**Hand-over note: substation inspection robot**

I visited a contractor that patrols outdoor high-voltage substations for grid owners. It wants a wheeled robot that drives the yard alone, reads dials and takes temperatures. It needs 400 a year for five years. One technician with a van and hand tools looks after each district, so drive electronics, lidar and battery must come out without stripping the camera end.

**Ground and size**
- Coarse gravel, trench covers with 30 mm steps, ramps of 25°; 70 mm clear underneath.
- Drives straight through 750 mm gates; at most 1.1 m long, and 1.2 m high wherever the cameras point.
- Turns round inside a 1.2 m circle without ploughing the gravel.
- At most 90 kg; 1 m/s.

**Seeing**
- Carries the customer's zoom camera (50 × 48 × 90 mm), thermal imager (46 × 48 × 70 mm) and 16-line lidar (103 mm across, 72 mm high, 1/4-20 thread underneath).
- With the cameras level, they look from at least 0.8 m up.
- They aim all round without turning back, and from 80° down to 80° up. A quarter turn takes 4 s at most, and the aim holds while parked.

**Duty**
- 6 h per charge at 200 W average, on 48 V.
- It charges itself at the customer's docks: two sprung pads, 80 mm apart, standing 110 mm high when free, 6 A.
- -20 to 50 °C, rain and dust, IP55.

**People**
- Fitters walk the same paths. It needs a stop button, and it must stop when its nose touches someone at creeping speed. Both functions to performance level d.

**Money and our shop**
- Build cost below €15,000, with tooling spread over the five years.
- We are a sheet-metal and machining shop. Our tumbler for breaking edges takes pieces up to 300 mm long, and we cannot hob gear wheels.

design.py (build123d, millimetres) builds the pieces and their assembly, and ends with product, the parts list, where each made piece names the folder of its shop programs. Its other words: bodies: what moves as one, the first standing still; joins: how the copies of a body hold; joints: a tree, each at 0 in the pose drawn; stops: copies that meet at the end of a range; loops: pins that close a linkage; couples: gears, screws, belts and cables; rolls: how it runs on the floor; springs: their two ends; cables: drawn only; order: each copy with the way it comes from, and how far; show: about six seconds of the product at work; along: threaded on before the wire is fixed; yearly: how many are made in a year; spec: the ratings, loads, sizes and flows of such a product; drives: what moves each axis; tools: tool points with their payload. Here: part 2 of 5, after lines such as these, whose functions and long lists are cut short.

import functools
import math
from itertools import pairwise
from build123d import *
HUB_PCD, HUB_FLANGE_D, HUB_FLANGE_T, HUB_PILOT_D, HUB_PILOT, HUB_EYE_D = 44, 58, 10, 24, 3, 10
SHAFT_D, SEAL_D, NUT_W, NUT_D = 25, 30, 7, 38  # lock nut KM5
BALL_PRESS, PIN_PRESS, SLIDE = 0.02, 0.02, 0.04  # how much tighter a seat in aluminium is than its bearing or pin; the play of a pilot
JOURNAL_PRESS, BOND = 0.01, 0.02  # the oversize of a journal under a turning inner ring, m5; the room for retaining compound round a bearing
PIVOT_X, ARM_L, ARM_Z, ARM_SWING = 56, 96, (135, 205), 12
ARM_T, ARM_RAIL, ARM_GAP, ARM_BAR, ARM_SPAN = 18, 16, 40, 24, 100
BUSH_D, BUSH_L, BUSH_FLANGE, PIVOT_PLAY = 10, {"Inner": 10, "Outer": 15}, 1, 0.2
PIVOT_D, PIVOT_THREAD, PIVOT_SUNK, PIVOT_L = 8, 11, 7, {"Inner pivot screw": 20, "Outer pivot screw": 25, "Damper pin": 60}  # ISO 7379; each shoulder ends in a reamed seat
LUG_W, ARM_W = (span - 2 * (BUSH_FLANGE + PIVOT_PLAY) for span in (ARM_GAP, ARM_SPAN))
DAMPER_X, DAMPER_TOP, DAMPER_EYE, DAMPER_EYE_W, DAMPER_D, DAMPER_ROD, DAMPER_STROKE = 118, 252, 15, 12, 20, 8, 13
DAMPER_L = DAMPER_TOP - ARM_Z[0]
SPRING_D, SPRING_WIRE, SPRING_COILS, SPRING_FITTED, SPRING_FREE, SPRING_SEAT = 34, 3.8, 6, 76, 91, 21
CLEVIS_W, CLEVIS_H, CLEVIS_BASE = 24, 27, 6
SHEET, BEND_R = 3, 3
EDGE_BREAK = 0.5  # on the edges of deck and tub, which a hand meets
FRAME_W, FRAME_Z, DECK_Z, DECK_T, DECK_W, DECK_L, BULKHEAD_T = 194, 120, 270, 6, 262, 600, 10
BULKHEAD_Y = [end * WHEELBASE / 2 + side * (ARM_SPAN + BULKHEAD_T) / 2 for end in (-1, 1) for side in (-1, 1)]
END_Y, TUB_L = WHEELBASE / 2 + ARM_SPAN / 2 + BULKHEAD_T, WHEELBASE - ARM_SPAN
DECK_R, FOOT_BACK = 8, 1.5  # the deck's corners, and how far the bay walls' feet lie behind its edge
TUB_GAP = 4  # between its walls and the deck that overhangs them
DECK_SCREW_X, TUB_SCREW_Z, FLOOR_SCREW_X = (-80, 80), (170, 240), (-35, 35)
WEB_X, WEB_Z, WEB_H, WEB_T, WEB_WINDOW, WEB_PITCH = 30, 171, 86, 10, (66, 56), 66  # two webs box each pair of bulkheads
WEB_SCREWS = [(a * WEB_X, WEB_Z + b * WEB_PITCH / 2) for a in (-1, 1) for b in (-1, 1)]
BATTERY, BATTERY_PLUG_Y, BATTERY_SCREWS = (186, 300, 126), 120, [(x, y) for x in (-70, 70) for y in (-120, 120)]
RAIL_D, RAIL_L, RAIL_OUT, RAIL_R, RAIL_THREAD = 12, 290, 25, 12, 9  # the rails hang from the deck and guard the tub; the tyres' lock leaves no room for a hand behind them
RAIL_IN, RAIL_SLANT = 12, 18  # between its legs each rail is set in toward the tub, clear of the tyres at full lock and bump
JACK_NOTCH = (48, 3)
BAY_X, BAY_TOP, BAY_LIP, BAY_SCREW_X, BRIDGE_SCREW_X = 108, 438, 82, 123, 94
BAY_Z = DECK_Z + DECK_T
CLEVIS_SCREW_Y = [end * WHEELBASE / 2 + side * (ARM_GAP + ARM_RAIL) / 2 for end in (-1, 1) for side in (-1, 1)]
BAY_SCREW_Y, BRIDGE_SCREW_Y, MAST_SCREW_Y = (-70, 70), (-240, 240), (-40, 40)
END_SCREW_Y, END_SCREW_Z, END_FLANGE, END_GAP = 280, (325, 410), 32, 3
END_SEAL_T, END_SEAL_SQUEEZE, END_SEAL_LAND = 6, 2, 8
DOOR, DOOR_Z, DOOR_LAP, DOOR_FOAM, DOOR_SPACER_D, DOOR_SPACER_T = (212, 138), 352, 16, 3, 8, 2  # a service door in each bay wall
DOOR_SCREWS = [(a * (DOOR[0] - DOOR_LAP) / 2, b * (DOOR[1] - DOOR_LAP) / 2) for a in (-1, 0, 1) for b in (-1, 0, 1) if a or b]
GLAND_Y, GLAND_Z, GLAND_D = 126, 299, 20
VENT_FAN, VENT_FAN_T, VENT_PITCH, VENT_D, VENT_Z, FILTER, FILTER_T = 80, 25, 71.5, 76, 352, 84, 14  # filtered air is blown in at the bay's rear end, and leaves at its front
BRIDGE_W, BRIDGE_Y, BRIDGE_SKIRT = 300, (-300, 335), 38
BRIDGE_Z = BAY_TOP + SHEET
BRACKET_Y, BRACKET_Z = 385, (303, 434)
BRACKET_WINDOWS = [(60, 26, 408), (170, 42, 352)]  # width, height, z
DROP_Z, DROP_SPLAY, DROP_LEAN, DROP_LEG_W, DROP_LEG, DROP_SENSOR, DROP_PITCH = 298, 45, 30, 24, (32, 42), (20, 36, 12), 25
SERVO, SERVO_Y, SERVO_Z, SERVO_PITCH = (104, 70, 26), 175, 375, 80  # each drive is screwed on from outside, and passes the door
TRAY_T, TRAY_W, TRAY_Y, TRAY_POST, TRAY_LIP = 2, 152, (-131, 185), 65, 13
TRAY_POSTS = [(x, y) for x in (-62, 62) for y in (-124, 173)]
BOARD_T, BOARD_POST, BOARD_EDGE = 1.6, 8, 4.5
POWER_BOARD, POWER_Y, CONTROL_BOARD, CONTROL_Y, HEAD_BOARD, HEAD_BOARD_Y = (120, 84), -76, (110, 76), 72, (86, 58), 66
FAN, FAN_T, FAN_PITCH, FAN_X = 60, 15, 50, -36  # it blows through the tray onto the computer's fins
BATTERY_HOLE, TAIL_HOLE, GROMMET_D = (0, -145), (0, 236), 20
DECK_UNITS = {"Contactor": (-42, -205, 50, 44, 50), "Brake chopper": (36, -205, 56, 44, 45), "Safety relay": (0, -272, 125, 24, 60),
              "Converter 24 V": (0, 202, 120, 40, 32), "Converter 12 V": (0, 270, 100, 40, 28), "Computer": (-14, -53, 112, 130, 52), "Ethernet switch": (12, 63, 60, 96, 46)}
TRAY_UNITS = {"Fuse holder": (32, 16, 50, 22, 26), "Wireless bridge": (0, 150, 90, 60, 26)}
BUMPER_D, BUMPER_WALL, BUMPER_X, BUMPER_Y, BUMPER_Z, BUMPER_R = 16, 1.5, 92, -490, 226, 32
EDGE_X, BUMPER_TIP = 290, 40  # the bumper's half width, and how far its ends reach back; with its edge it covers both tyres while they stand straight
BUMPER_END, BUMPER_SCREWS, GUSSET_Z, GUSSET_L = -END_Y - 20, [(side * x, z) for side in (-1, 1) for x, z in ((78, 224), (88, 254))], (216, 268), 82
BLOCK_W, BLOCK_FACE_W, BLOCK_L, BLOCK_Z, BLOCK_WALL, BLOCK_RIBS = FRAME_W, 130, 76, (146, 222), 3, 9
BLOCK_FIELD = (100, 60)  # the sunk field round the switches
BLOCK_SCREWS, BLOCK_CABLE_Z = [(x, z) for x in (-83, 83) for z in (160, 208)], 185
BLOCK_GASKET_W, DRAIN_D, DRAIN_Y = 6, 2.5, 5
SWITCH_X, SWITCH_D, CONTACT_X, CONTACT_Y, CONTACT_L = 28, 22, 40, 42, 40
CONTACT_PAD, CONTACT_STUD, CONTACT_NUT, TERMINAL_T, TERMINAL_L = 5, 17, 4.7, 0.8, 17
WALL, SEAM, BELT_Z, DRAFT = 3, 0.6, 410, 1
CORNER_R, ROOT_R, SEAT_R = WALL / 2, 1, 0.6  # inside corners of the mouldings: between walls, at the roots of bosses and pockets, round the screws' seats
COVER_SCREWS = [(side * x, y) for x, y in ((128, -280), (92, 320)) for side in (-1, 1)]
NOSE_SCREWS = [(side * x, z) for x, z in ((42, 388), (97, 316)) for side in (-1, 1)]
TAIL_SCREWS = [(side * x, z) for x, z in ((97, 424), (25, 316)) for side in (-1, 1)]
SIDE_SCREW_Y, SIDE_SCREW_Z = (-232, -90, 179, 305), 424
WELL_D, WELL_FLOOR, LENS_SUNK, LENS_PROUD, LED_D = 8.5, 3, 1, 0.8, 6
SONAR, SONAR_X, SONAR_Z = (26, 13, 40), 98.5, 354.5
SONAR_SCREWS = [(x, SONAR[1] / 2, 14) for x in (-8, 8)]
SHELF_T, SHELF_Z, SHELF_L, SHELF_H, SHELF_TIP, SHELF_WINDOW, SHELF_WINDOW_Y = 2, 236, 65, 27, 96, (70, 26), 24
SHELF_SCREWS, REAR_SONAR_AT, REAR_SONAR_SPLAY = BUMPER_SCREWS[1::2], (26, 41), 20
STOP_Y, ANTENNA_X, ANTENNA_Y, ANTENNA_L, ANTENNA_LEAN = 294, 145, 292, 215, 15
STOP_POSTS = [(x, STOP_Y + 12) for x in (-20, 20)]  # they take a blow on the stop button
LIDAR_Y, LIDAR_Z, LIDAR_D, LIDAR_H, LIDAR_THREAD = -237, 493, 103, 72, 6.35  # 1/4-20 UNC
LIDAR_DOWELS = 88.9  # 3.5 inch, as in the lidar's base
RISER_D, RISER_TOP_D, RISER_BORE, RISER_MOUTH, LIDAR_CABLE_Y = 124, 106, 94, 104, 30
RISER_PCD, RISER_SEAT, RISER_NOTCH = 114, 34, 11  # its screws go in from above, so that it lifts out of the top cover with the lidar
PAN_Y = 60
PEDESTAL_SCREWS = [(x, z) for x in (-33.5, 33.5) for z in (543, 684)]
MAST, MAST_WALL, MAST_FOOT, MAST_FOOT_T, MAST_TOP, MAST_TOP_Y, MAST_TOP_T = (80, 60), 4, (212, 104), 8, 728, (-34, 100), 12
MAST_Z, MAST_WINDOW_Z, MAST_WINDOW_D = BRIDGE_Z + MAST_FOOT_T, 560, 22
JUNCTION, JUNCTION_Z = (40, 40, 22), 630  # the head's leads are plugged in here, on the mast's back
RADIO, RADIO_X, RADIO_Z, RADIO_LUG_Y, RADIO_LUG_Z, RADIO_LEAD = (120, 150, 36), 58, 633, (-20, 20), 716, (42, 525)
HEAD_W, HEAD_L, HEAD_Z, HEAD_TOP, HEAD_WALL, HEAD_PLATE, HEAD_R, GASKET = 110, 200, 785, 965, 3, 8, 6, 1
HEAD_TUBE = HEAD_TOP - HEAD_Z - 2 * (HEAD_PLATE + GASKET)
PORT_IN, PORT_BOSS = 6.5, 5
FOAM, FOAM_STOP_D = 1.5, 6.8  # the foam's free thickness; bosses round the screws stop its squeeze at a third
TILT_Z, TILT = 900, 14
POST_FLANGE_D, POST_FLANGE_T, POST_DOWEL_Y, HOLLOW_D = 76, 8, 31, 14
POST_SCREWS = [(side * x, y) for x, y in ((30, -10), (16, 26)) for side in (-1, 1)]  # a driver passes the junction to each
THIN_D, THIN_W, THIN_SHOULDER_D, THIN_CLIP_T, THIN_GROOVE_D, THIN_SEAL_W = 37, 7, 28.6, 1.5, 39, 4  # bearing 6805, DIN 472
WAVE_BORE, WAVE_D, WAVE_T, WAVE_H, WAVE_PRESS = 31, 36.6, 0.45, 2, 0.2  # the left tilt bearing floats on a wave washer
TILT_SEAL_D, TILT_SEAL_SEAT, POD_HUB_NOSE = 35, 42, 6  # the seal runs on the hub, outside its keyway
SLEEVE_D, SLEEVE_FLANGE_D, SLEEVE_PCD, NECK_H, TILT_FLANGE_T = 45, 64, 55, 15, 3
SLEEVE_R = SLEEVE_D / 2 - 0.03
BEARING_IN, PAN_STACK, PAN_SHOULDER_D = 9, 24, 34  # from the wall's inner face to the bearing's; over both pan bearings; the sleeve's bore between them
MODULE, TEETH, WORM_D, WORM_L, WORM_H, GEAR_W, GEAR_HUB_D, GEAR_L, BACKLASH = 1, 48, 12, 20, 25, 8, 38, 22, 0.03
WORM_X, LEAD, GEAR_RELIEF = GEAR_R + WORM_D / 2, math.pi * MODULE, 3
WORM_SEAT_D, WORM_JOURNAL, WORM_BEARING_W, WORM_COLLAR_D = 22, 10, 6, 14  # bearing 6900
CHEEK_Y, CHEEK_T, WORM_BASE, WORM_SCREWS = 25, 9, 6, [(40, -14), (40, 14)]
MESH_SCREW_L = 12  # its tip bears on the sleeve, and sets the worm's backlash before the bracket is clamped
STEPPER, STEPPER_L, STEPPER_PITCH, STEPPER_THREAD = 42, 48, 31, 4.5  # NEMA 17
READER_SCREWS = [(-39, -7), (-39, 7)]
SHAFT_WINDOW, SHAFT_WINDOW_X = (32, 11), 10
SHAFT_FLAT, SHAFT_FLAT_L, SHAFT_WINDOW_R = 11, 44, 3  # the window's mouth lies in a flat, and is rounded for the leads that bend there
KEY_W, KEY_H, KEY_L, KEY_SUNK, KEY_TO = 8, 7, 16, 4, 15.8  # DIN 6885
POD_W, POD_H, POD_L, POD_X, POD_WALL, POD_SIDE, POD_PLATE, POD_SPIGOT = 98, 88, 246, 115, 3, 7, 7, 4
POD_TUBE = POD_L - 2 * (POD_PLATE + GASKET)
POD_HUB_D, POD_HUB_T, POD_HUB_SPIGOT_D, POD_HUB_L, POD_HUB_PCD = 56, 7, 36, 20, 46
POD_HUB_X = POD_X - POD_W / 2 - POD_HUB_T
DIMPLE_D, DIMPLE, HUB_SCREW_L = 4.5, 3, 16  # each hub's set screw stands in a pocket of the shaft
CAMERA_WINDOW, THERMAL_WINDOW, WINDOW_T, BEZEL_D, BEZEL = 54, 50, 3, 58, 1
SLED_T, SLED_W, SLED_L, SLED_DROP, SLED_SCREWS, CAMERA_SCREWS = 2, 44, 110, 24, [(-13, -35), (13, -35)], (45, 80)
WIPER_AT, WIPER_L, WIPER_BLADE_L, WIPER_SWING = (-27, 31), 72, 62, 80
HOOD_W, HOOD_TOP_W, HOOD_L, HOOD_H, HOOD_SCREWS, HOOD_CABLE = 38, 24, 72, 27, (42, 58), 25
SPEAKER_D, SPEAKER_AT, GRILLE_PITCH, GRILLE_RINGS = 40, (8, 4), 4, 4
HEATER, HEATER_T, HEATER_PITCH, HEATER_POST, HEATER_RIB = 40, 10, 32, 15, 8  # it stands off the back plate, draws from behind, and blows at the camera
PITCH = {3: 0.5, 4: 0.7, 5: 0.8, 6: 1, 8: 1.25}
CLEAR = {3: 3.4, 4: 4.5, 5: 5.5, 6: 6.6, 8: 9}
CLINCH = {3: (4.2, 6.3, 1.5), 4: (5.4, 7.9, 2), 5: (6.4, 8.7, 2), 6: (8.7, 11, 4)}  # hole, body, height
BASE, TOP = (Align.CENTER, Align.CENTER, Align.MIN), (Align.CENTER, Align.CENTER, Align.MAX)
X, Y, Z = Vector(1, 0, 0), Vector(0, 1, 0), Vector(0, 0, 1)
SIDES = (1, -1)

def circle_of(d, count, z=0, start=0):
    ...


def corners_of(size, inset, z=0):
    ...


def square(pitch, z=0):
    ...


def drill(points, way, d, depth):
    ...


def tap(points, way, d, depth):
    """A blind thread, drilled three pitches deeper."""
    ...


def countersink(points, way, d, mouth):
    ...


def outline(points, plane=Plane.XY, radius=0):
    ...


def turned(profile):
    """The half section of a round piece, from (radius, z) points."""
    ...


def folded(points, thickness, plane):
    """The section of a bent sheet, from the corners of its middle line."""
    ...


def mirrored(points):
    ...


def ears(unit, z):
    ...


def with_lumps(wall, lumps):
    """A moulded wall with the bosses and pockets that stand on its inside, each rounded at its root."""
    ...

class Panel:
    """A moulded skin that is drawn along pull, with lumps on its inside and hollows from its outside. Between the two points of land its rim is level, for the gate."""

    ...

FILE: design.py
# Suspension
def make_arm():
    """The inner pivot is the y axis."""
    rail, tip = ARM_GAP / 2 + ARM_RAIL, ARM_L + ARM_T / 2
    half = [(-ARM_T / 2, ARM_W / 2), (ARM_T / 2, ARM_W / 2), (DAMPER_X - PIVOT_X - 16, rail), (tip, rail), (tip, ARM_GAP / 2), (ARM_BAR, ARM_GAP / 2)]
    with BuildPart() as arm:
        with BuildSketch() as shape:
            add(Face(Wire.make_polygon([(x, -y) for x, y in half] + half[::-1])))
            fillet([v for v in shape.vertices() if abs(v.X - ARM_BAR) < 0.1], 9)
            fillet([v for v in shape.vertices() if abs(v.X - half[2][0]) < 0.1], 20)
            with Locations((ARM_BAR / 2 - 4, 0)):
                RectangleRounded(18, 44, 6, mode=Mode.SUBTRACT)
        extrude(amount=ARM_T / 2, both=True)
        drill([(ARM_L, -rail, 0)], Y, BUSH_D, 2 * rail)
        drill([(DAMPER_X - PIVOT_X, -rail, 0)], Y, PIVOT_D, PIVOT_L["Damper pin"])
        drill([(DAMPER_X - PIVOT_X, rail, 0)], -Y, 6, ARM_RAIL)
        for side in SIDES:
            tap([(0, side * ARM_W / 2, 0)], -Y * side, 6, PIVOT_SUNK + PIVOT_THREAD + 2)
            drill([(0, side * ARM_W / 2, 0)], -Y * side, PIVOT_D, PIVOT_SUNK)
    return arm.part


def make_damper_clevis():
    """Its top lies on z = 0, and the damper hangs under the origin."""
    width, pin, screw = ARM_GAP + 2 * ARM_RAIL, DAMPER_TOP - DECK_Z, BAY_SCREW_X - DAMPER_X
    with BuildPart() as clevis:
        Box(CLEVIS_W, width, CLEVIS_H, align=TOP)
        with Locations((0, 0, -CLEVIS_BASE)):
            Box(CLEVIS_W, DAMPER_EYE_W + 2 * PIVOT_PLAY, CLEVIS_H, align=TOP, mode=Mode.SUBTRACT)
        drill([(0, -width / 2, pin)], Y, PIVOT_D, PIVOT_L["Damper pin"])
        drill([(0, width / 2, pin)], -Y, 6, ARM_RAIL)
        tap([(screw, side * (width - ARM_RAIL) / 2, 0) for side in SIDES], -Z, 5, 8.5)
    return clevis.part


def damper_end(profile, width):
    """A damper's half, with its eye on the y axis."""
    section = turned(profile)
    with BuildPart() as end:
        revolve(section, Axis.Z)
        Cylinder(DAMPER_EYE / 2, width, rotation=(90, 0, 0))
        drill([(0, -ARM_GAP / 2, 0)], Y, PIVOT_D + 0.05, ARM_GAP)
    return end.part


def make_damper_body():
    r, rod, length = DAMPER_D / 2, DAMPER_ROD / 2 + 0.05, DAMPER_L - 28 - DAMPER_STROKE
    return damper_end([(0, -4.5), (5, -4.5), (5, -11), (r, -13), (r, -length), (rod, -length), (rod, 6 - length), (r - 2, 6 - length), (r - 2, -16), (0, -16)], DAMPER_EYE_W)


def make_damper_rod():
    piston = 34 + 2 * DAMPER_STROKE
    return damper_end([(0, 4.5), (5, 4.5), (5, SPRING_SEAT - 5), (SPRING_D / 2 + 1, SPRING_SEAT - 3), (SPRING_D / 2 + 1, SPRING_SEAT), (9, SPRING_SEAT), (8, 28), (DAMPER_ROD / 2, 28), (DAMPER_ROD / 2, piston),
                       (DAMPER_D / 2 - 2.05, piston), (DAMPER_D / 2 - 2.05, piston + 8), (0, piston + 8)], ARM_GAP - 2 * PIVOT_PLAY)


def make_spring():
    return make_ring(SPRING_D - 2 * SPRING_WIRE, SPRING_D, SPRING_FITTED)


# Frame; these pieces stand in the robot's axes
def make_bulkhead():
    """Its bottom edge lies on z = 0."""
    height, face = DECK_Z - FRAME_Z, -BULKHEAD_T / 2
    with BuildPart() as bulkhead:
        with BuildSketch(Plane.XZ) as shape:
            Rectangle(FRAME_W, height, align=(Align.CENTER, Align.MIN))
            chamfer(shape.vertices().group_by(Axis.Y)[0], BEND_R + 1)
            RectangleRounded(JACK_NOTCH[0], 2 * JACK_NOTCH[1], 2, mode=Mode.SUBTRACT)
        extrude(amount=face, both=True)
        drill([(side * PIVOT_X, face, z - FRAME_Z) for side in SIDES for z in ARM_Z], Y, BUSH_D, BULKHEAD_T)
        drill([(x, face, z - FRAME_Z) for x, z in BUMPER_SCREWS + BLOCK_SCREWS], Y, 5, BULKHEAD_T)
        drill([(0, face, BLOCK_CABLE_Z - FRAME_Z)], Y, GROMMET_D, BULKHEAD_T)
        drill([(x, face, z - FRAME_Z) for x, z in WEB_SCREWS], Y, CLEAR[5], BULKHEAD_T)
        drill([(side * WEB_X, face, WEB_Z - FRAME_Z) for side in SIDES], Y, 4, BULKHEAD_T)
        tap([(x, 0, height) for x in DECK_SCREW_X], -Z, 5, 10)
        tap([(x, 0, 0) for x in FLOOR_SCREW_X], Z, 5, 10)
        for side in SIDES:
            tap([(side * FRAME_W / 2, 0, z - FRAME_Z) for z in TUB_SCREW_Z], -X * side, 5, 10)
    return bulkhead.part


def make_frame_web():
    """Its length, along x, sets the arms' end play."""
    with BuildPart() as web:
        with BuildSketch():
            Rectangle(ARM_SPAN, WEB_H)
            RectangleRounded(*WEB_WINDOW, 12, mode=Mode.SUBTRACT)
        extrude(amount=WEB_T / 2, both=True)
        for end in SIDES:
            tap([(end * ARM_SPAN / 2, side * WEB_PITCH / 2, 0) for side in SIDES], -X * end, 5, 12)
            drill([(end * ARM_SPAN / 2, 0, 0)], -X * end, 4 - PIN_PRESS, 10)
    return web.part


def make_battery_tub(as_cut=False):
    """The battery stands on z = 0. As cut, its edges are still square."""
    wall, top = (FRAME_W + SHEET) / 2, DECK_Z - FRAME_Z - TUB_GAP
    section = folded([(-wall, top), (-wall, -SHEET / 2), (wall, -SHEET / 2), (wall, top)], SHEET, Plane.XZ)
    with BuildPart() as tub:
        extrude(section, TUB_L / 2 + 3, both=True)
        if not as_cut:
            chamfer(tub.faces().filter_by(Plane.XZ).edges(), EDGE_BREAK)
        drill([(-FRAME_W, y, z - FRAME_Z) for y in BULKHEAD_Y[1:3] for z in TUB_SCREW_Z], X, CLEAR[5], 2 * FRAME_W)
        drill([(x, y, 0) for x, y in BATTERY_SCREWS], -Z, CLEAR[6], SHEET)
        drill([(x, y, 0) for x in FLOOR_SCREW_X for y in BULKHEAD_Y[1:3]], -Z, CLEAR[5], SHEET)
    return tub.part


def make_side_rail():
    """Its ends seat on x = 0, and the tub lies toward -z."""
    half = [(0, RAIL_L / 2, 0), (RAIL_OUT, RAIL_L / 2, 0), (RAIL_OUT, RAIL_L / 2 - RAIL_IN / math.tan(math.radians(RAIL_SLANT)), -RAIL_IN)]
    with BuildPart() as rail:
        with BuildLine():
            FilletPolyline(*[(x, -y, z) for x, y, z in half], *half[::-1], radius=RAIL_R)
        with BuildSketch(Plane((0, -RAIL_L / 2, 0), z_dir=X)):
            Circle(RAIL_D / 2)
        sweep()
        drill([(0, side * RAIL_L / 2, 0) for side in SIDES], X, 6, RAIL_THREAD)
    return rail.part


def board_holes(size, y, z=0):
    return [(a, y + b, z) for a, b, _ in corners_of(size, BOARD_EDGE)]


def make_deck():
    with BuildPart() as deck:
        with BuildSketch():
            RectangleRounded(DECK_W, DECK_L, DECK_R)
        extrude(amount=DECK_T)
        chamfer(deck.edges().filter_by(Plane.XY), EDGE_BREAK)
        drill([(x, y, 0) for x in DECK_SCREW_X for y in BULKHEAD_Y] + [(side * BAY_SCREW_X, y, 0) for side in SIDES for y in CLEVIS_SCREW_Y], Z, CLEAR[5], DECK_T)
        drill(corners_of((2 * BAY_SCREW_X, RAIL_L), 0), Z, CLEAR[6], DECK_T)
        drill([(side * BAY_SCREW_X, y, 0) for side in SIDES for y in BAY_SCREW_Y], Z, 5, DECK_T)
        drill([(x, y, 0) for x, y in TRAY_POSTS] + [hole for unit in DECK_UNITS.values() for hole in ears(unit, 0)], Z, 4, DECK_T)
        drill([(*BATTERY_HOLE, 0), (*TAIL_HOLE, 0)], Z, GROMMET_D, DECK_T)
    return deck.part


def make_bay_wall():
    """The left one; its foot stands on z = 0."""
    web, height = BAY_X + SHEET / 2, BAY_TOP - BAY_Z
    section = folded([(DECK_W / 2 - FOOT_BACK, SHEET / 2), (web, SHEET / 2), (web, height - SHEET / 2), (BAY_LIP, height - SHEET / 2)], SHEET, Plane.XZ)
    with BuildPart() as wall:
        extrude(section, DECK_L / 2, both=True)
        fillet(wall.edges().filter_by(Axis.Z).group_by(Axis.X)[-1], DECK_R)
        drill([(BAY_SCREW_X, y, 0) for y in (*CLEVIS_SCREW_Y, *BAY_SCREW_Y)], Z, CLEAR[5], SHEET)
        drill([(BAY_SCREW_X, end * RAIL_L / 2, 0) for end in SIDES], Z, CLEAR[6], SHEET)
        drill([(BRIDGE_SCREW_X, y, height) for y in BRIDGE_SCREW_Y + MAST_SCREW_Y], -Z, CLINCH[6][0], SHEET)
        drill([(BAY_X, end * END_SCREW_Y, z - BAY_Z) for end in SIDES for z in END_SCREW_Z], X, CLEAR[4], SHEET)
        drill([(BAY_X, end * SERVO_Y + side * SERVO_PITCH / 2, SERVO_Z - BAY_Z) for end in SIDES for side in SIDES], X, CLEAR[4], SHEET)
        drill([(BAY_X, end * GLAND_Y, GLAND_Z - BAY_Z) for end in SIDES], X, GLAND_D + 0.3, SHEET)
        drill([(BAY_X, y, DOOR_Z - BAY_Z + z) for y, z in DOOR_SCREWS], X, CLINCH[4][0], SHEET)
        with BuildSketch(Plane.YZ.offset(BAY_X)), Locations((0, DOOR_Z - BAY_Z)):
            RectangleRounded(*(size - 2 * DOOR_LAP for size in DOOR), 8)
        extrude(amount=SHEET, mode=Mode.SUBTRACT)
    return wall.part


def make_service_door():
    with BuildPart() as door:
        with BuildSketch():
            RectangleRounded(*DOOR, 6)
        extrude(amount=SHEET)
        drill([(x, y, 0) for x, y in DOOR_SCREWS], Z, CLEAR[4], SHEET)
    return door.part


def make_door_gasket():
    """Spacers stand in its holes and limit its squeeze; the screws draw door, spacer and wall against the nuts behind."""
    with BuildPart() as gasket:
        with BuildSketch():
            RectangleRounded(*DOOR, 6)
            RectangleRounded(*(size - 2 * DOOR_LAP for size in DOOR), 8, mode=Mode.SUBTRACT)
        extrude(amount=DOOR_FOAM)
        drill([(x, y, 0) for x, y in DOOR_SCREWS], Z, DOOR_SPACER_D, DOOR_FOAM)
    return gasket.part


END_TOP = BAY_TOP - BAY_Z - SHEET - END_GAP


def make_bay_end():
    """The rear one; its outer face lies on y = 0."""
    side, bottom, top = BAY_X - SHEET / 2, END_GAP, END_TOP
    section = folded([(-side, -END_FLANGE), (-side, -SHEET / 2), (side, -SHEET / 2), (side, -END_FLANGE)], SHEET, Plane.XY.offset(bottom))
    with BuildPart() as end:
        extrude(section, top - bottom, dir=Z)
        drill([(-BAY_X, END_SCREW_Y - DECK_L / 2, z - BAY_Z) for z in END_SCREW_Z], X, CLINCH[4][0], 2 * BAY_X)
        drill([(0, 0, END_SCREW_Z[1] - BAY_Z)], -Y, GROMMET_D, SHEET)
        drill([(0, 0, VENT_Z - BAY_Z)], -Y, VENT_D, SHEET)
        drill([(x, 0, VENT_Z - BAY_Z + z) for x, z, _ in square(VENT_PITCH)], -Y, CLEAR[4], SHEET)
    return end.part


def make_bay_seal():
    """A frame on the bay end's inner face; its lips fill the gaps to the deck, the walls' tops and the bridge. y is up from the deck."""
    side, lip = BAY_X - SHEET, END_TOP + END_GAP + END_SEAL_SQUEEZE
    half = [(BAY_X, -END_SEAL_SQUEEZE), (BAY_X, END_GAP), (side, END_GAP), (side, END_TOP), (BAY_X, END_TOP), (BAY_X, lip - 2), (BAY_X - 2, lip), (BAY_LIP, lip), (BAY_LIP, lip + SHEET)]
    with BuildPart() as seal:
        with BuildSketch():
            add(outline(half + mirrored(half)))
            with Locations((0, (END_GAP + END_TOP) / 2)):
                RectangleRounded(2 * (side - END_SEAL_LAND), END_TOP - END_GAP - 2 * END_SEAL_LAND, 6, mode=Mode.SUBTRACT)
        extrude(amount=END_SEAL_T)
    return seal.part


def drop_leg(side):
    """The plane in which a leg of the shell bracket is bent: x runs out along the leg, and y is the bracket's."""
    way = Z.rotate(Axis.Y, side * (180 - DROP_SPLAY))
    return Plane((0, -SHEET / 2, DROP_Z - BRACKET_Z[0]), way, way.cross(Y))


def drop_seat(side):
    """Where a drop sensor lies on its leg; it looks along y."""
    return drop_leg(side).location * Pos(DROP_LEG[0], 0) * Rot(0, 0, DROP_LEAN) * Plane((DROP_LEG[1] - DROP_SENSOR[1] / 2, -SHEET / 2, 0), -Z, -Y).location


def make_shell_bracket():
    """The rear one; the panel seats on y = 0, and z = 0 is the lower edge of its sides."""
    side, leg, (bottom, top) = BAY_X + 1.5 * SHEET, END_SCREW_Y - BRACKET_Y - 10, BRACKET_Z
    section = folded([(-side, leg), (-side, -SHEET / 2), (side, -SHEET / 2), (side, leg)], SHEET, Plane.XY)
    knee = Vector(DROP_LEG[0], 0)
    legs = [folded([(-DROP_LEG_W, 0), knee, knee + X.rotate(Axis.Z, DROP_LEAN) * DROP_LEG[1]], SHEET, drop_leg(hand)) for hand in SIDES]
    with BuildPart() as bracket:
        extrude(section, top - bottom, dir=Z)
        for hand, shape in zip(SIDES, legs):
            extrude(shape, DROP_LEG_W / 2, both=True)
            seat = Plane(drop_seat(hand))
            drill([seat.from_local_coords((0, end * DROP_PITCH / 2)) for end in SIDES], -seat.z_dir, CLEAR[3], SHEET)
        drill([(-2 * BAY_X, END_SCREW_Y - BRACKET_Y, z - bottom) for z in END_SCREW_Z], X, CLEAR[4], 4 * BAY_X)
        drill([(x, 0, z - bottom) for x, z in NOSE_SCREWS + TAIL_SCREWS], -Y, CLINCH[4][0], SHEET)
        with BuildSketch(Plane.XZ):
            for width, height, z in BRACKET_WINDOWS:
                with Locations((0, z - bottom)):
                    RectangleRounded(width, height, 8)
        extrude(amount=SHEET, mode=Mode.SUBTRACT)
    return bracket.part


def make_bridge():
    """Its top lies on z = 0."""
    side, (front, back) = (BRIDGE_W - SHEET) / 2, BRIDGE_Y
    section = folded([(-side, -BRIDGE_SKIRT), (-side, -SHEET / 2), (side, -SHEET / 2), (side, -BRIDGE_SKIRT)], SHEET, Plane.XZ.offset(-front))
    with BuildPart() as bridge:
        extrude(section, back - front, dir=Y)
        drill([(s * BRIDGE_SCREW_X, y, 0) for s in SIDES for y in BRIDGE_SCREW_Y + MAST_SCREW_Y], -Z, CLEAR[6], SHEET)
        drill([(-BRIDGE_W / 2, y, SIDE_SCREW_Z - BRIDGE_Z) for y in SIDE_SCREW_Y], X, CLINCH[4][0], BRIDGE_W)
        drill([(-BRIDGE_W / 2, y, DOOR_Z + z - BRIDGE_Z) for y, z in DOOR_SCREWS if z > 0], X, 9, BRIDGE_W)  # a key reaches the upper screws of the doors and of the bay's ends
        with Locations(*[(0, end * END_SCREW_Y, END_SCREW_Z[1] + 5 - BRIDGE_Z) for end in SIDES]):
            Box(BRIDGE_W, 10, BRIDGE_SKIRT, align=TOP, mode=Mode.SUBTRACT)
        drill([(x, y, 0) for x, y in COVER_SCREWS + STOP_POSTS], -Z, CLINCH[4][0], SHEET)
        drill([(x, y + LIDAR_Y, 0) for x, y, _ in circle_of(RISER_PCD, 4, start=45)], -Z, CLINCH[4][0], SHEET)
        drill([(0, y, 0) for y in (LIDAR_Y + LIDAR_CABLE_Y, 0, STOP_Y - 50)], -Z, GROMMET_D, SHEET)
    return bridge.part


def fan_holes(z):
    return [(FAN_X + x, y, z) for x, y, _ in square(FAN_PITCH)]


def make_tray():
    """Its top lies on z = 0."""
    side, (front, back) = (TRAY_W - TRAY_T) / 2, TRAY_Y
    section = folded([(-side, TRAY_LIP), (-side, -TRAY_T / 2), (side, -TRAY_T / 2), (side, TRAY_LIP)], TRAY_T, Plane.XZ.offset(-front))
    with BuildPart() as tray:
        extrude(section, back - front, dir=Y)
        drill([(x, y, 0) for x, y in TRAY_POSTS], -Z, CLEAR[4], TRAY_T)
        drill([hole for unit in TRAY_UNITS.values() for hole in ears(unit, 0)] + fan_holes(0), -Z, CLINCH[4][0], TRAY_T)
        drill(board_holes(POWER_BOARD, POWER_Y) + board_holes(CONTROL_BOARD, CONTROL_Y), -Z, CLINCH[3][0], TRAY_T)
        drill([(FAN_X, 0, 0)], -Z, FAN - 4, TRAY_T)
    return tray.part


def make_board(size):
    with BuildPart() as board:
        Box(*size, BOARD_T, align=BASE)
        drill(corners_of(size, BOARD_EDGE), Z, 3.2, BOARD_T)
    return board.part


def make_bumper_leg():
    """Its rear end lies on z = 0; its other end is coped to the bumper's tube."""
    reach = BUMPER_END - BUMPER_Y
    blank = make_ring(BUMPER_D - 2 * BUMPER_WALL, BUMPER_D, reach - BUMPER_D / 4)
    with BuildPart() as leg:
        add(blank)
        with Locations((0, 0, reach)):
            Cylinder(BUMPER_D / 2, 2 * BUMPER_D, rotation=(0, 90, 0), mode=Mode.SUBTRACT)
    return leg.part


def make_bumper():
    """Its front runs along the x axis, and its ends are bent back."""
    with BuildPart() as bumper:
        with BuildLine():
            FilletPolyline((-EDGE_X, BUMPER_TIP), (-EDGE_X, 0), (EDGE_X, 0), (EDGE_X, BUMPER_TIP), radius=BUMPER_R)
        with BuildSketch(Plane((-EDGE_X, BUMPER_TIP, 0), z_dir=-Y)):
            Circle(BUMPER_D / 2)
            Circle(BUMPER_D / 2 - BUMPER_WALL, mode=Mode.SUBTRACT)
        sweep()
        drill([(BUMPER_X, -BUMPER_D, 0)], Y, 6, 2 * BUMPER_D)  # the contact edge's lead passes through into the left leg
    return bumper.part


def make_bumper_bracket():
    """It seats on y = 0; z = 0 is the bumper's middle."""
    side, (bottom, top) = BUMPER_X + (BUMPER_D + SHEET) / 2, (z - BUMPER_Z for z in GUSSET_Z)
    section = folded([(-side, -GUSSET_L), (-side, -SHEET / 2), (side, -SHEET / 2), (side, -GUSSET_L)], SHEET, Plane.XY.offset(bottom))
    slope = outline([(-20, top), (-GUSSET_L, top), (-GUSSET_L, BUMPER_D / 2)], Plane.YZ)
    with BuildPart() as bracket:
        extrude(section, top - bottom, dir=Z)
        extrude(slope, FRAME_W, both=True, mode=Mode.SUBTRACT)
        drill([(x, 0, z - BUMPER_Z) for x, z in BUMPER_SCREWS], -Y, CLEAR[5], SHEET)
    return bracket.part


def rear_sonar(side):
    """Where a sensor hangs under the shelf."""
    return Plane((side * REAR_SONAR_AT[0], REAR_SONAR_AT[1], -SONAR[1] / 2), -X, Y).location * Rot(0, -side * REAR_SONAR_SPLAY, 0)


def make_sonar_shelf():
    """It seats on y = 0, and its underside lies on z = 0."""
    section = folded([(SHELF_T / 2, SHELF_H), (SHELF_T / 2, SHELF_T / 2), (SHELF_L, SHELF_T / 2)], SHELF_T, Plane.YZ)
    corner = [(FRAME_W / 2, 14), (FRAME_W / 2, SHELF_L), (SHELF_TIP / 2, SHELF_L)]
    with BuildPart() as shelf:
        extrude(section, FRAME_W / 2, both=True)
        with BuildSketch():
            for points in (corner, mirrored(corner)):
                Polygon(*points, align=None)
            with Locations((0, SHELF_WINDOW_Y)):
                RectangleRounded(*SHELF_WINDOW, 6)
        extrude(amount=SHELF_T, mode=Mode.SUBTRACT)
        drill([(x, 0, z - SHELF_Z) for x, z in SHELF_SCREWS], Y, CLEAR[5], SHELF_T)
        drill([(rear_sonar(side) * Pos(*hole)).position for side in SIDES for hole in SONAR_SCREWS], Z, CLEAR[3], SHELF_T)
    return shelf.part


def block_body(wall):
    """The tail block, or with wall the room in it: it narrows away from y = 0; z = 0 is its underside."""
    height, draft = BLOCK_Z[1] - BLOCK_Z[0], math.tan(math.radians(DRAFT))
    half = [(BLOCK_W / 2 - wall, 0), (BLOCK_W / 2 - wall - 1, BLOCK_L - 40 - wall / 2), (BLOCK_FACE_W / 2 - wall / 2, BLOCK_L - wall)]
    with BuildPart() as body:
        extrude(outline(half + mirrored(half)), height, dir=Z)
        for z, side in ((0, -1), (height, 1)):
            split(bisect_by=Plane((0, 0, z), z_dir=(0, draft, side)).offset(-wall), keep=Keep.BOTTOM)
    return body.part


def block_features():
    """Its lumps and hollows: four screw wells, whose feet limit the gasket's squeeze, the charging pins' pad, the switches' field and holes, and the grooves between the ribs."""
    height, block, ribbed = BLOCK_Z[1] - BLOCK_Z[0], Panel([], Y), block_body(1)
    block.behind = block_body(BLOCK_WALL / 2) + Solid.make_box(BLOCK_W, 2 * GASKET, height, Plane((-BLOCK_W / 2, -2 * GASKET, 0)))
    for x, z in BLOCK_SCREWS:
        block.well((x, -GASKET, z - BLOCK_Z[0]), CLEAR[5], 9.5, 0.4)
    pad = [(CONTACT_X + 12, CONTACT_Y - 14), (CONTACT_X + 14, BLOCK_L)]
    block.lumps.append(Rot(DRAFT, 0, 0) * Solid.extrude(outline(pad + mirrored(pad)).face(), Z * CONTACT_PAD) & block.behind)
    groove = outline([(0, -1), (BLOCK_L, -1.8), (BLOCK_L, 1.8), (0, 1)], Plane.YZ.offset(BLOCK_FACE_W / 2 - 10))
    grooves = [Pos(0, 0, height * (k + 1) / (BLOCK_RIBS + 1)) * Rot(0, turn, 0) * Solid.extrude(groove.face(), X * 50) for k in range(BLOCK_RIBS) for turn in (0, 180)]
    switches = [Solid.make_cylinder(SWITCH_D / 2 + 0.15, BLOCK_WALL + 2, Plane((side * SWITCH_X, BLOCK_L + 1, height / 2), z_dir=-Y)) for side in SIDES]
    field = extrude(Plane((0, BLOCK_L - LENS_SUNK, height / 2), X, Y) * RectangleRounded(*BLOCK_FIELD, 4), 2 * LENS_SUNK, taper=-10, mode=Mode.PRIVATE)
    return block.lumps, block.hollows + [field] + switches + [groove - ribbed for groove in grooves]


def block_blank():
    """The tail block before its hollows."""
    outer, room = block_body(0), block_body(BLOCK_WALL)
    with BuildPart() as shell:
        add(outer)
        add(room.fillet(CORNER_R, room.edges().filter_by_position(Axis.Y, 1, BLOCK_L)), mode=Mode.SUBTRACT)
    return with_lumps(shell.part, block_features()[0])


def make_tail_block():
    blank, (_, hollows) = block_blank(), block_features()
    with BuildPart() as block:
        add(blank)
        add(hollows, mode=Mode.SUBTRACT)
        with Locations(Rot(DRAFT, 0, 0)), Locations(*[(side * CONTACT_X, CONTACT_Y) for side in SIDES]):
            Cylinder(CLEAR[5] / 2, 3 * CONTACT_PAD, mode=Mode.SUBTRACT)
        with Locations(Rot(DRAFT, 0, 0)), Locations((0, DRAIN_Y)):
            Cylinder(DRAIN_D / 2, 3 * BLOCK_WALL, mode=Mode.SUBTRACT)
    return block.part


def make_block_gasket():
    size = (BLOCK_W, BLOCK_Z[1] - BLOCK_Z[0])
    with BuildPart() as gasket:
        with BuildSketch():
            Rectangle(*size)
            RectangleRounded(*(side - 2 * BLOCK_GASKET_W for side in size), 2, mode=Mode.SUBTRACT)
        extrude(amount=FOAM)
    return gasket.part


def make_charging_pin():
    section = turned([(0, -CONTACT_L), (2.5, -CONTACT_L), (4, 1.5 - CONTACT_L), (4, -8), (5.5, -6.5), (5.5, 0), (2.5, 0), (2.5, CONTACT_STUD - 0.5), (2, CONTACT_STUD), (0, CONTACT_STUD)])
    with BuildPart() as pin:
        revolve(section, Axis.Z)
    return pin.part


def make_lidar_riser():
    height = LIDAR_Z - BRIDGE_Z
    section = turned([(0, height), (RISER_TOP_D / 2, height), (RISER_D / 2, height - 16), (RISER_D / 2, 0), (RISER_MOUTH / 2, 0), (RISER_MOUTH / 2, RISER_SEAT - 8), (RISER_BORE / 2, RISER_SEAT - 3),
                      (RISER_BORE / 2, height - 6), (0, height - 6)])
    with BuildPart() as riser:
        revolve(section, Axis.Z)
        drill([(0, 0, height)], -Z, CLEAR[6], 6)
        drill([(0, LIDAR_CABLE_Y, height)], -Z, 14, 6)
        drill(circle_of(LIDAR_DOWELS, 2, height), -Z, 4 - PIN_PRESS, 6)
        drill(circle_of(RISER_PCD, 4, start=45), Z, CLEAR[4], RISER_SEAT)
        drill(circle_of(RISER_PCD, 4, RISER_SEAT, 45), Z, RISER_NOTCH, height)
    return riser.part


# Pedestal core
def make_mast():
    height = MAST_TOP - MAST_Z
    with BuildPart() as mast:
        with BuildSketch():
            Rectangle(*MAST)
            Rectangle(*(size - 2 * MAST_WALL for size in MAST), mode=Mode.SUBTRACT)
        extrude(amount=height)
        for side in SIDES:
            drill([(x, side * MAST[1] / 2, z - MAST_Z) for x, z in PEDESTAL_SCREWS], -Y * side, 4, MAST_WALL)
        drill([(MAST[0] / 2, y, RADIO_LUG_Z - MAST_Z) for y in RADIO_LUG_Y], -X, 4, MAST_WALL)
        drill([(0, MAST[1] / 2, MAST_WINDOW_Z - MAST_Z)], -Y, MAST_WINDOW_D, MAST_WALL)
        drill(ears((0, MAST[1] / 2, *JUNCTION), JUNCTION_Z - MAST_Z), -Y, 4, MAST_WALL)
    return mast.part


def make_mast_foot():
    with BuildPart() as foot:
        with BuildSketch():
            RectangleRounded(*MAST_FOOT, 8)
        extrude(amount=MAST_FOOT_T)
        drill([(side * BRIDGE_SCREW_X, y, 0) for side in SIDES for y in MAST_SCREW_Y], Z, CLEAR[6], MAST_FOOT_T)
        drill([(0, 0, 0)], Z, 30, MAST_FOOT_T)
    return foot.part


def make_mast_top():
    """The pan axis is its z axis."""
    front, back = (y - PAN_Y for y in MAST_TOP_Y)
    with BuildPart() as top:
        extrude(outline([(-MAST[0] / 2, front), (MAST[0] / 2, front), (MAST[0] / 2, back), (-MAST[0] / 2, back)], radius=3), MAST_TOP_T)
        drill([(0, 0, 0)], Z, HUB_PILOT_D, MAST_TOP_T)
        countersink([(0, 0, MAST_TOP_T)], -Z, HUB_PILOT_D, HUB_PILOT_D + 1)
        drill([(x, y, 0) for x, y in POST_SCREWS], Z, CLEAR[5], MAST_TOP_T)
        drill([(0, POST_DOWEL_Y, 0)], Z, 4 - PIN_PRESS, MAST_TOP_T)  # the dowel keeps the head's aim
    return top.part


# Head. A worm drive's origin lies on the wall's inner face, on the wheel's axis, with z into the head
PAN_FACE = HEAD_Z + HEAD_PLATE
POST_Z = MAST_TOP + MAST_TOP_T
POST_SHOULDER = PAN_FACE + BEARING_IN - PAN_STACK - POST_Z
POST_L = PAN_FACE + BEARING_IN + GEAR_L + NUT_W + 2 - POST_Z
PAN_KEY = PAN_FACE + BEARING_IN + GEAR_L / 2 - 1.5 - POST_Z
TILT_FACE = HEAD_W / 2 - HEAD_WALL
TILT_KEYS = (BEARING_IN + GEAR_L / 2 - TILT_FACE, -POD_HUB_X - POD_HUB_L / 2, POD_HUB_X + POD_HUB_L / 2)
TILT_COLLAR = (BEARING_IN + GEAR_L - TILT_FACE, TILT_FACE - BEARING_IN - WAVE_H)


def keyseats(heights):
    with BuildSketch(Plane.YZ.offset(SHAFT_D / 2 - KEY_SUNK)) as seats:
        with Locations(*[(0, z) for z in heights]):
            SlotOverall(KEY_L, KEY_W - PIN_PRESS, rotation=90)
    return seats.sketch


def make_pan_post():
    r, bore, pilot = SHAFT_D / 2, HOLLOW_D / 2, HUB_PILOT_D / 2 - 0.03
    section = turned([(bore, -HUB_PILOT), (pilot - 0.5, -HUB_PILOT), (pilot, 0.5 - HUB_PILOT), (pilot, 0), (POST_FLANGE_D / 2, 0), (POST_FLANGE_D / 2, POST_FLANGE_T), (SEAL_D / 2, POST_FLANGE_T),
                      (SEAL_D / 2, POST_SHOULDER - 1), (THIN_SHOULDER_D / 2, POST_SHOULDER), (r, POST_SHOULDER), (r, POST_L - 1), (r - 1, POST_L), (bore, POST_L)])
    seat = keyseats([PAN_KEY])
    with BuildPart() as post:
        revolve(section, Axis.Z)
        extrude(seat, KEY_H, mode=Mode.SUBTRACT)
        drill([(x, y, 0) for x, y in POST_SCREWS], Z, 5, POST_FLANGE_T)
        drill([(0, POST_DOWEL_Y, 0)], Z, 4.1, POST_FLANGE_T)
    return post.part

def make_tilt_shaft():
    r, bore, end, collar = SHAFT_D / 2, HOLLOW_D / 2, POD_HUB_X + POD_HUB_L, TILT_COLLAR
    section = turned([(bore, -end), (r - 1, -end), (r, 1 - end), (r, collar[0]), (THIN_SHOULDER_D / 2, collar[0]), (THIN_SHOULDER_D / 2, collar[1]), (r, collar[1]), (r, end - 1), (r - 1, end), (bore, end)])
    seats = keyseats(TILT_KEYS)
    with BuildPart() as shaft:
        revolve(section, Axis.Z)
        extrude(seats, KEY_H, mode=Mode.SUBTRACT)
        with BuildSketch(Plane.YZ), Locations((0, SHAFT_WINDOW_X)):  # the pods' cables enter here
            SlotOverall(*SHAFT_WINDOW, rotation=90)
        extrude(amount=SHAFT_D, mode=Mode.SUBTRACT)
        with BuildSketch(Plane.YZ.offset(SHAFT_FLAT)), Locations((0, SHAFT_WINDOW_X)):
            Rectangle(THIN_SHOULDER_D, SHAFT_FLAT_L)
        extrude(amount=SHAFT_D, mode=Mode.SUBTRACT)
        fillet(shaft.faces().filter_by(Plane.YZ).sort_by(Axis.X)[-1].inner_wires().edges(), SHAFT_WINDOW_R)
        drill([(-r, 0, side * (POD_HUB_X + POD_HUB_T / 2)) for side in SIDES], X, DIMPLE_D, DIMPLE)
    return shaft.part


def make_sleeve(seat, flange, length, screw, clip=None, shoulder=None, seal_seat=None):
    """A bearing housing: its flange lies under z = 0 and seats there; clip is the height of a circlip's groove, and shoulder those of the faces between two bearings."""
    bore, r = seat / 2, SLEEVE_R
    land = [(bore, shoulder[1]), (PAN_SHOULDER_D / 2, shoulder[1]), (PAN_SHOULDER_D / 2, shoulder[0]), (bore, shoulder[0])] if shoulder else []
    mouth = [(bore, THIN_SEAL_W - flange), (seal_seat / 2, THIN_SEAL_W - flange), (seal_seat / 2, 0.4 - flange)] if seal_seat else [(bore, 0.4 - flange)]
    section = turned([(mouth[-1][0] + 0.4, -flange), (SLEEVE_FLANGE_D / 2 - 0.5, -flange), (SLEEVE_FLANGE_D / 2, 0.5 - flange), (SLEEVE_FLANGE_D / 2, 0), (r, 0), (r, length - 0.5), (r - 0.5, length),
                      (bore + 0.4, length), (bore, length - 0.4), *land, *mouth])
    with BuildPart() as sleeve:
        revolve(section, Axis.Z)
        if clip:
            drill([(0, 0, clip)], Z, THIN_GROOVE_D, THIN_CLIP_T + 0.1)
        if screw == 4:
            tap(circle_of(SLEEVE_PCD, 4, start=45), -Z, screw, 8)
        else:
            drill(circle_of(SLEEVE_PCD, 4, start=45), -Z, CLEAR[screw], flange)
            countersink(circle_of(SLEEVE_PCD, 4, -flange, 45), Z, CLEAR[screw], 6.8)
    return sleeve.part


PAN_SHOULDER = (HEAD_PLATE + BEARING_IN - PAN_STACK + THIN_W, HEAD_PLATE + BEARING_IN - THIN_W)
TILT_CLIP = HEAD_WALL + BEARING_IN - THIN_W - THIN_CLIP_T - 0.1


def make_pan_sleeve():
    return make_sleeve(THIN_D - BALL_PRESS, NECK_H, HEAD_PLATE + BEARING_IN + 1, 4, shoulder=PAN_SHOULDER)


def make_tilt_sleeve():
    """Its bearing slides in it, H7, so that the wave washer takes up the housing's width."""
    return make_sleeve(THIN_D + BALL_PRESS, TILT_FLANGE_T, HEAD_WALL + BEARING_IN + WAVE_H, 3, clip=TILT_CLIP, seal_seat=TILT_SEAL_SEAT)


def make_pan_spacer():
    """The lock nut clamps both inner rings against it; it is faced to the distance of the outer rings."""
    return make_ring(SHAFT_D + 0.1, THIN_SHOULDER_D, PAN_STACK - 2 * THIN_W)


def make_worm():
    """Single start, right hand, hardened and polished; it runs in synthetic worm gear grease, NLGI 1, for -40 C. The motor's shaft enters at -z."""
    root, tip, collar, journal, end = WORM_D / 2 - 1.25 * MODULE, WORM_D / 2 + MODULE, WORM_COLLAR_D / 2, (WORM_JOURNAL + JOURNAL_PRESS) / 2, CHEEK_Y + WORM_BEARING_W
    half = [(root, WORM_L / 2), (root, WORM_L / 2 + 4), (collar, WORM_L / 2 + 4), (collar, CHEEK_Y - 0.3), (collar - 0.3, CHEEK_Y), (journal, CHEEK_Y), (journal, end - 0.5), (journal - 0.5, end)]
    section = turned([(0, -end + 22), (2.5, -end + 22), (2.5, -end), *[(r, -z) for r, z in half[::-1]], (tip, -WORM_L / 2), (tip, WORM_L / 2), *half, (0, end)])
    gap = [(r, LEAD / 4 + (r - WORM_D / 2) * math.tan(math.radians(20))) for r in (root + 0.01, tip + 0.2)]
    groove = outline([(r, side * w) for side in SIDES for r, w in gap[::side]], Plane.XZ)
    turn = sweep(groove, Helix(LEAD, LEAD, WORM_D / 2), is_frenet=True)
    with BuildPart() as worm:
        revolve(section, Axis.Z)
        for k in range(-4, 4):
            add(Pos(0, 0, k * LEAD) * turn, mode=Mode.SUBTRACT)
        drill([(0, collar, 5 - CHEEK_Y)], -Y, 3, collar)
    return worm.part


def make_worm_bracket():
    far, near, top = CHEEK_Y + CHEEK_T, -CHEEK_Y - CHEEK_T + 1, WORM_H + STEPPER / 2
    with BuildPart() as bracket:
        with Locations((WORM_X, (far + near) / 2, 0)):
            Box(STEPPER, far - near, top, align=BASE)
        with Locations((WORM_X, 0, WORM_BASE)):
            Box(STEPPER, 2 * CHEEK_Y, top, align=BASE, mode=Mode.SUBTRACT)
        Cylinder(SLEEVE_D / 2 + 1.5, top, align=BASE, mode=Mode.SUBTRACT)
        drill([(WORM_X, near, WORM_H)], Y, WORM_SEAT_D + BOND, CHEEK_Y + WORM_BEARING_W + 0.1 - near)
        countersink([(WORM_X, near, WORM_H)], Y, WORM_SEAT_D - 1, WORM_SEAT_D + 0.6)
        drill([(WORM_X, near, WORM_H)], Y, 16, far - near)
        for y, way, d in ((near, Y, CLEAR[3]), (far, -Y, 6)):  # the motor's screws and their key pass the far cheek
            drill([(WORM_X + a, y, WORM_H + b) for a, b, _ in square(STEPPER_PITCH)], way, d, CHEEK_T)
        drill([(SLEEVE_R, 0, WORM_BASE / 2)], X, 3, STEPPER)
        drill([(SLEEVE_R + MESH_SCREW_L, 0, WORM_BASE / 2)], X, CLEAR[3], STEPPER)
        drill([(x, y, 0) for x, y in WORM_SCREWS], Z, 4, WORM_BASE)
        drill([at for at in circle_of(SLEEVE_PCD, 4, start=45) if at[0] > 0], Z, 4.5, 1)  # room for the tips of the sleeve's screws
    return bracket.part


def tube_section(size, side=0):
    """An extruded box with a screw port in each corner; side thickens the wall at -x."""
    with BuildSketch() as section:
        RectangleRounded(*size, HEAD_R)
        with Locations((side / 2, 0)):
            Rectangle(size[0] - 2 * HEAD_WALL - side, size[1] - 2 * HEAD_WALL, mode=Mode.SUBTRACT)
        with Locations(*corners_of(size, PORT_IN)):
            RectangleRounded(2 * PORT_BOSS - 1, 2 * PORT_BOSS - 1, 2.5)
            Circle((4 - PITCH[4]) / 2, mode=Mode.SUBTRACT)
    return section.sketch


def drive_holes(place):
    """The screws of a worm bracket and of an encoder's reader, through the wall that carries them."""
    return [([(place * Pos(x, y)).position for x, y in points], CLEAR[d]) for points, d in ((WORM_SCREWS, 4), (READER_SCREWS, 3))]


def make_head_housing():
    """Its middle lies on z = 0."""
    section, axis = tube_section((HEAD_W, HEAD_L)), TILT_Z - (HEAD_Z + HEAD_TOP) / 2
    with BuildPart() as housing:
        extrude(section, HEAD_TUBE / 2, both=True)
        drill([(-HEAD_W, 0, axis)], X, SLEEVE_D, 2 * HEAD_W)
        for side in SIDES:
            countersink([(side * HEAD_W / 2, 0, axis)], -X * side, SLEEVE_D, SLEEVE_D + 0.8)
        drill([(-HEAD_W, a, axis + b) for a, b, _ in circle_of(SLEEVE_PCD, 4, start=45)], X, 3, 2 * HEAD_W)
        for points, d in drive_holes(Plane((-HEAD_W / 2, 0, axis), Z, X).location):
            drill(points, X, d, HEAD_WALL)
        for end in SIDES:
            drill(corners_of((HEAD_W, HEAD_L), PORT_IN, end * HEAD_TUBE / 2), -Z * end, 4, 14)
    return housing.part


def make_gasket(size):
    with BuildPart() as gasket:
        with BuildSketch():
            RectangleRounded(*size, HEAD_R)
            RectangleRounded(size[0] - 8, size[1] - 4 * PORT_IN, 2, mode=Mode.SUBTRACT)
            RectangleRounded(size[0] - 4 * PORT_IN, size[1] - 8, 2, mode=Mode.SUBTRACT)
        extrude(amount=FOAM)
        drill(corners_of(size, PORT_IN), Z, FOAM_STOP_D, FOAM)
    return gasket.part


def end_plate(size, thickness):
    """Its gasket lies on z = 0, the plate above it, and its bosses below."""
    with BuildPart() as plate:
        with BuildSketch():
            RectangleRounded(*size, HEAD_R)
        extrude(amount=thickness)
        chamfer(plate.edges().group_by(Axis.Z)[-1], 1)
        with Locations(*corners_of(size, PORT_IN)):
            Cylinder(FOAM_STOP_D / 2, GASKET, align=TOP)
        drill(corners_of(size, PORT_IN, -GASKET), Z, CLEAR[4], thickness + GASKET)
        drill(corners_of(size, PORT_IN, thickness), -Z, 8, 2.5)
    return plate.part


def make_head_lid():
    blank = end_plate((HEAD_W, HEAD_L), HEAD_PLATE)
    with BuildPart() as lid:
        add(blank)
        with BuildSketch():
            RectangleRounded(HEAD_W - 26, HEAD_L - 26, 10)
        extrude(amount=HEAD_PLATE - HEAD_WALL, mode=Mode.SUBTRACT)
    return lid.part


def make_head_base():
    """It lies in the head upside down."""
    blank = end_plate((HEAD_W, HEAD_L), HEAD_PLATE)
    with BuildPart() as base:
        add(blank)
        drill([(0, 0, 0)], Z, SLEEVE_D, HEAD_PLATE)
        countersink([(0, 0, HEAD_PLATE)], -Z, SLEEVE_D, SLEEVE_D + 0.8)
        drill(circle_of(SLEEVE_PCD, 4, start=45), Z, CLEAR[4], HEAD_PLATE)
        countersink(circle_of(SLEEVE_PCD, 4, start=45), Z, CLEAR[4], 9.1)
        for points, d in drive_holes(Location()):
            drill(points, Z, d, HEAD_PLATE)
        tap(board_holes(HEAD_BOARD, -HEAD_BOARD_Y), Z, 3, 4.5)
    return base.part


def make_pod_tube(lamp):
    """z runs along the pod, y is up, and the hub seats at -x."""
    section, wall = tube_section((POD_W, POD_H), POD_SIDE - POD_WALL), -POD_W / 2
    with BuildPart() as tube:
        extrude(section, POD_TUBE / 2, both=True)
        drill([(wall, 0, 0)], X, POD_HUB_SPIGOT_D, POD_SIDE)
        countersink([(wall, 0, 0)], X, POD_HUB_SPIGOT_D, POD_HUB_SPIGOT_D + 0.8)
        drill([(wall, a, b) for a, b, _ in circle_of(POD_HUB_PCD, 4, start=45)], X, 4, POD_SIDE)
        for end in SIDES:
            drill(corners_of((POD_W, POD_H), PORT_IN, end * POD_TUBE / 2), -Z * end, 4, 14)
        if lamp:
            drill([(0, POD_H / 2, y - POD_L / 2) for y in HOOD_SCREWS], -Y, 3, POD_WALL)
            drill([(0, POD_H / 2, HOOD_CABLE - POD_L / 2)], -Y, 6, POD_WALL)
    return tube.part


def make_pod_hub():
    """Its face toward the head lies on z = 0, and its nose reaches into the seal."""
    bore, spigot, nose = SHAFT_D / 2 + 0.01, POD_HUB_SPIGOT_D / 2 - 0.03, TILT_SEAL_D / 2
    section = turned([(bore + 0.5, -POD_HUB_NOSE), (nose - 0.5, -POD_HUB_NOSE), (nose, 1 - POD_HUB_NOSE), (nose, 0), (POD_HUB_D / 2, 0), (POD_HUB_D / 2, POD_HUB_T), (spigot, POD_HUB_T),
                      (spigot, POD_HUB_L - 0.5), (spigot - 0.5, POD_HUB_L), (bore, POD_HUB_L), (bore, 0.5 - POD_HUB_NOSE)])
    with BuildPart() as hub:
        revolve(section, Axis.Z)
        Box(KEY_TO, KEY_W, 2 * POD_HUB_L, align=(Align.MIN, Align.CENTER, Align.CENTER), mode=Mode.SUBTRACT)
        drill(circle_of(POD_HUB_PCD, 4, start=45), Z, CLEAR[4], POD_HUB_T)
        countersink(circle_of(POD_HUB_PCD, 4, start=45), Z, CLEAR[4], 9.1)
        drill([(-POD_HUB_D / 2, 0, POD_HUB_T / 2)], X, 4, POD_HUB_D / 2)
    return hub.part


def pod_plate():
    blank = end_plate((POD_W, POD_H), POD_PLATE)
    with BuildPart() as plate:
        add(blank)
        with BuildSketch():
            RectangleRounded(POD_W - 28, POD_H - 8.4, 6)
        extrude(amount=-POD_SPIGOT)
    return plate.part


def make_pod_front(window, wiper):
    blank = pod_plate()
    with BuildPart() as front:
        add(blank)
        drill([(0, 0, POD_PLATE)], -Z, window + 0.2, WINDOW_T + 1.5 * (not wiper))
        drill([(0, 0, POD_PLATE)], -Z, window - 6, POD_PLATE + POD_SPIGOT)
        if not wiper:
            drill([(0, 0, POD_PLATE)], -Z, BEZEL_D, BEZEL)
        tap([(x, y, -POD_SPIGOT) for x, y in SLED_SCREWS], Z, 3, 6)
        if wiper:
            drill([(*WIPER_AT, POD_PLATE)], -Z, 4.2, POD_PLATE + POD_SPIGOT)
            drill([(*WIPER_AT, -POD_SPIGOT)], Z, 12, 7)
    return front.part


def make_pod_back(grille):
    """With the speaker's six-sided grille, or else with two ribs for the heater."""
    blank, rows = pod_plate(), range(-GRILLE_RINGS, GRILLE_RINGS + 1)
    with BuildPart() as back:
        add(blank)
        with BuildSketch(Plane.XY.offset(-POD_SPIGOT)):
            if grille:
                RectangleRounded(POD_W - 36, POD_H - 16, 7)
            else:
                RectangleRounded(POD_W - 36, HEATER_PITCH - HEATER_RIB, 7)
                with GridLocations(0, POD_H - 32, 1, 2):
                    RectangleRounded(POD_W - 36, POD_H - 32 - HEATER_PITCH - HEATER_RIB, 7)
        extrude(amount=POD_SPIGOT + POD_PLATE - 3, mode=Mode.SUBTRACT)
        if grille:
            holes = [(a * GRILLE_PITCH * math.sqrt(3) / 2, (b + a / 2) * GRILLE_PITCH) for a in rows for b in rows if a + b in rows]
            drill([(SPEAKER_AT[0] + x, SPEAKER_AT[1] + y, POD_PLATE) for x, y in holes] + [(-22, -26, POD_PLATE)], -Z, 2.5, 3)
        else:
            tap(square(HEATER_PITCH, -POD_SPIGOT), Z, 3, 6)
    return back.part
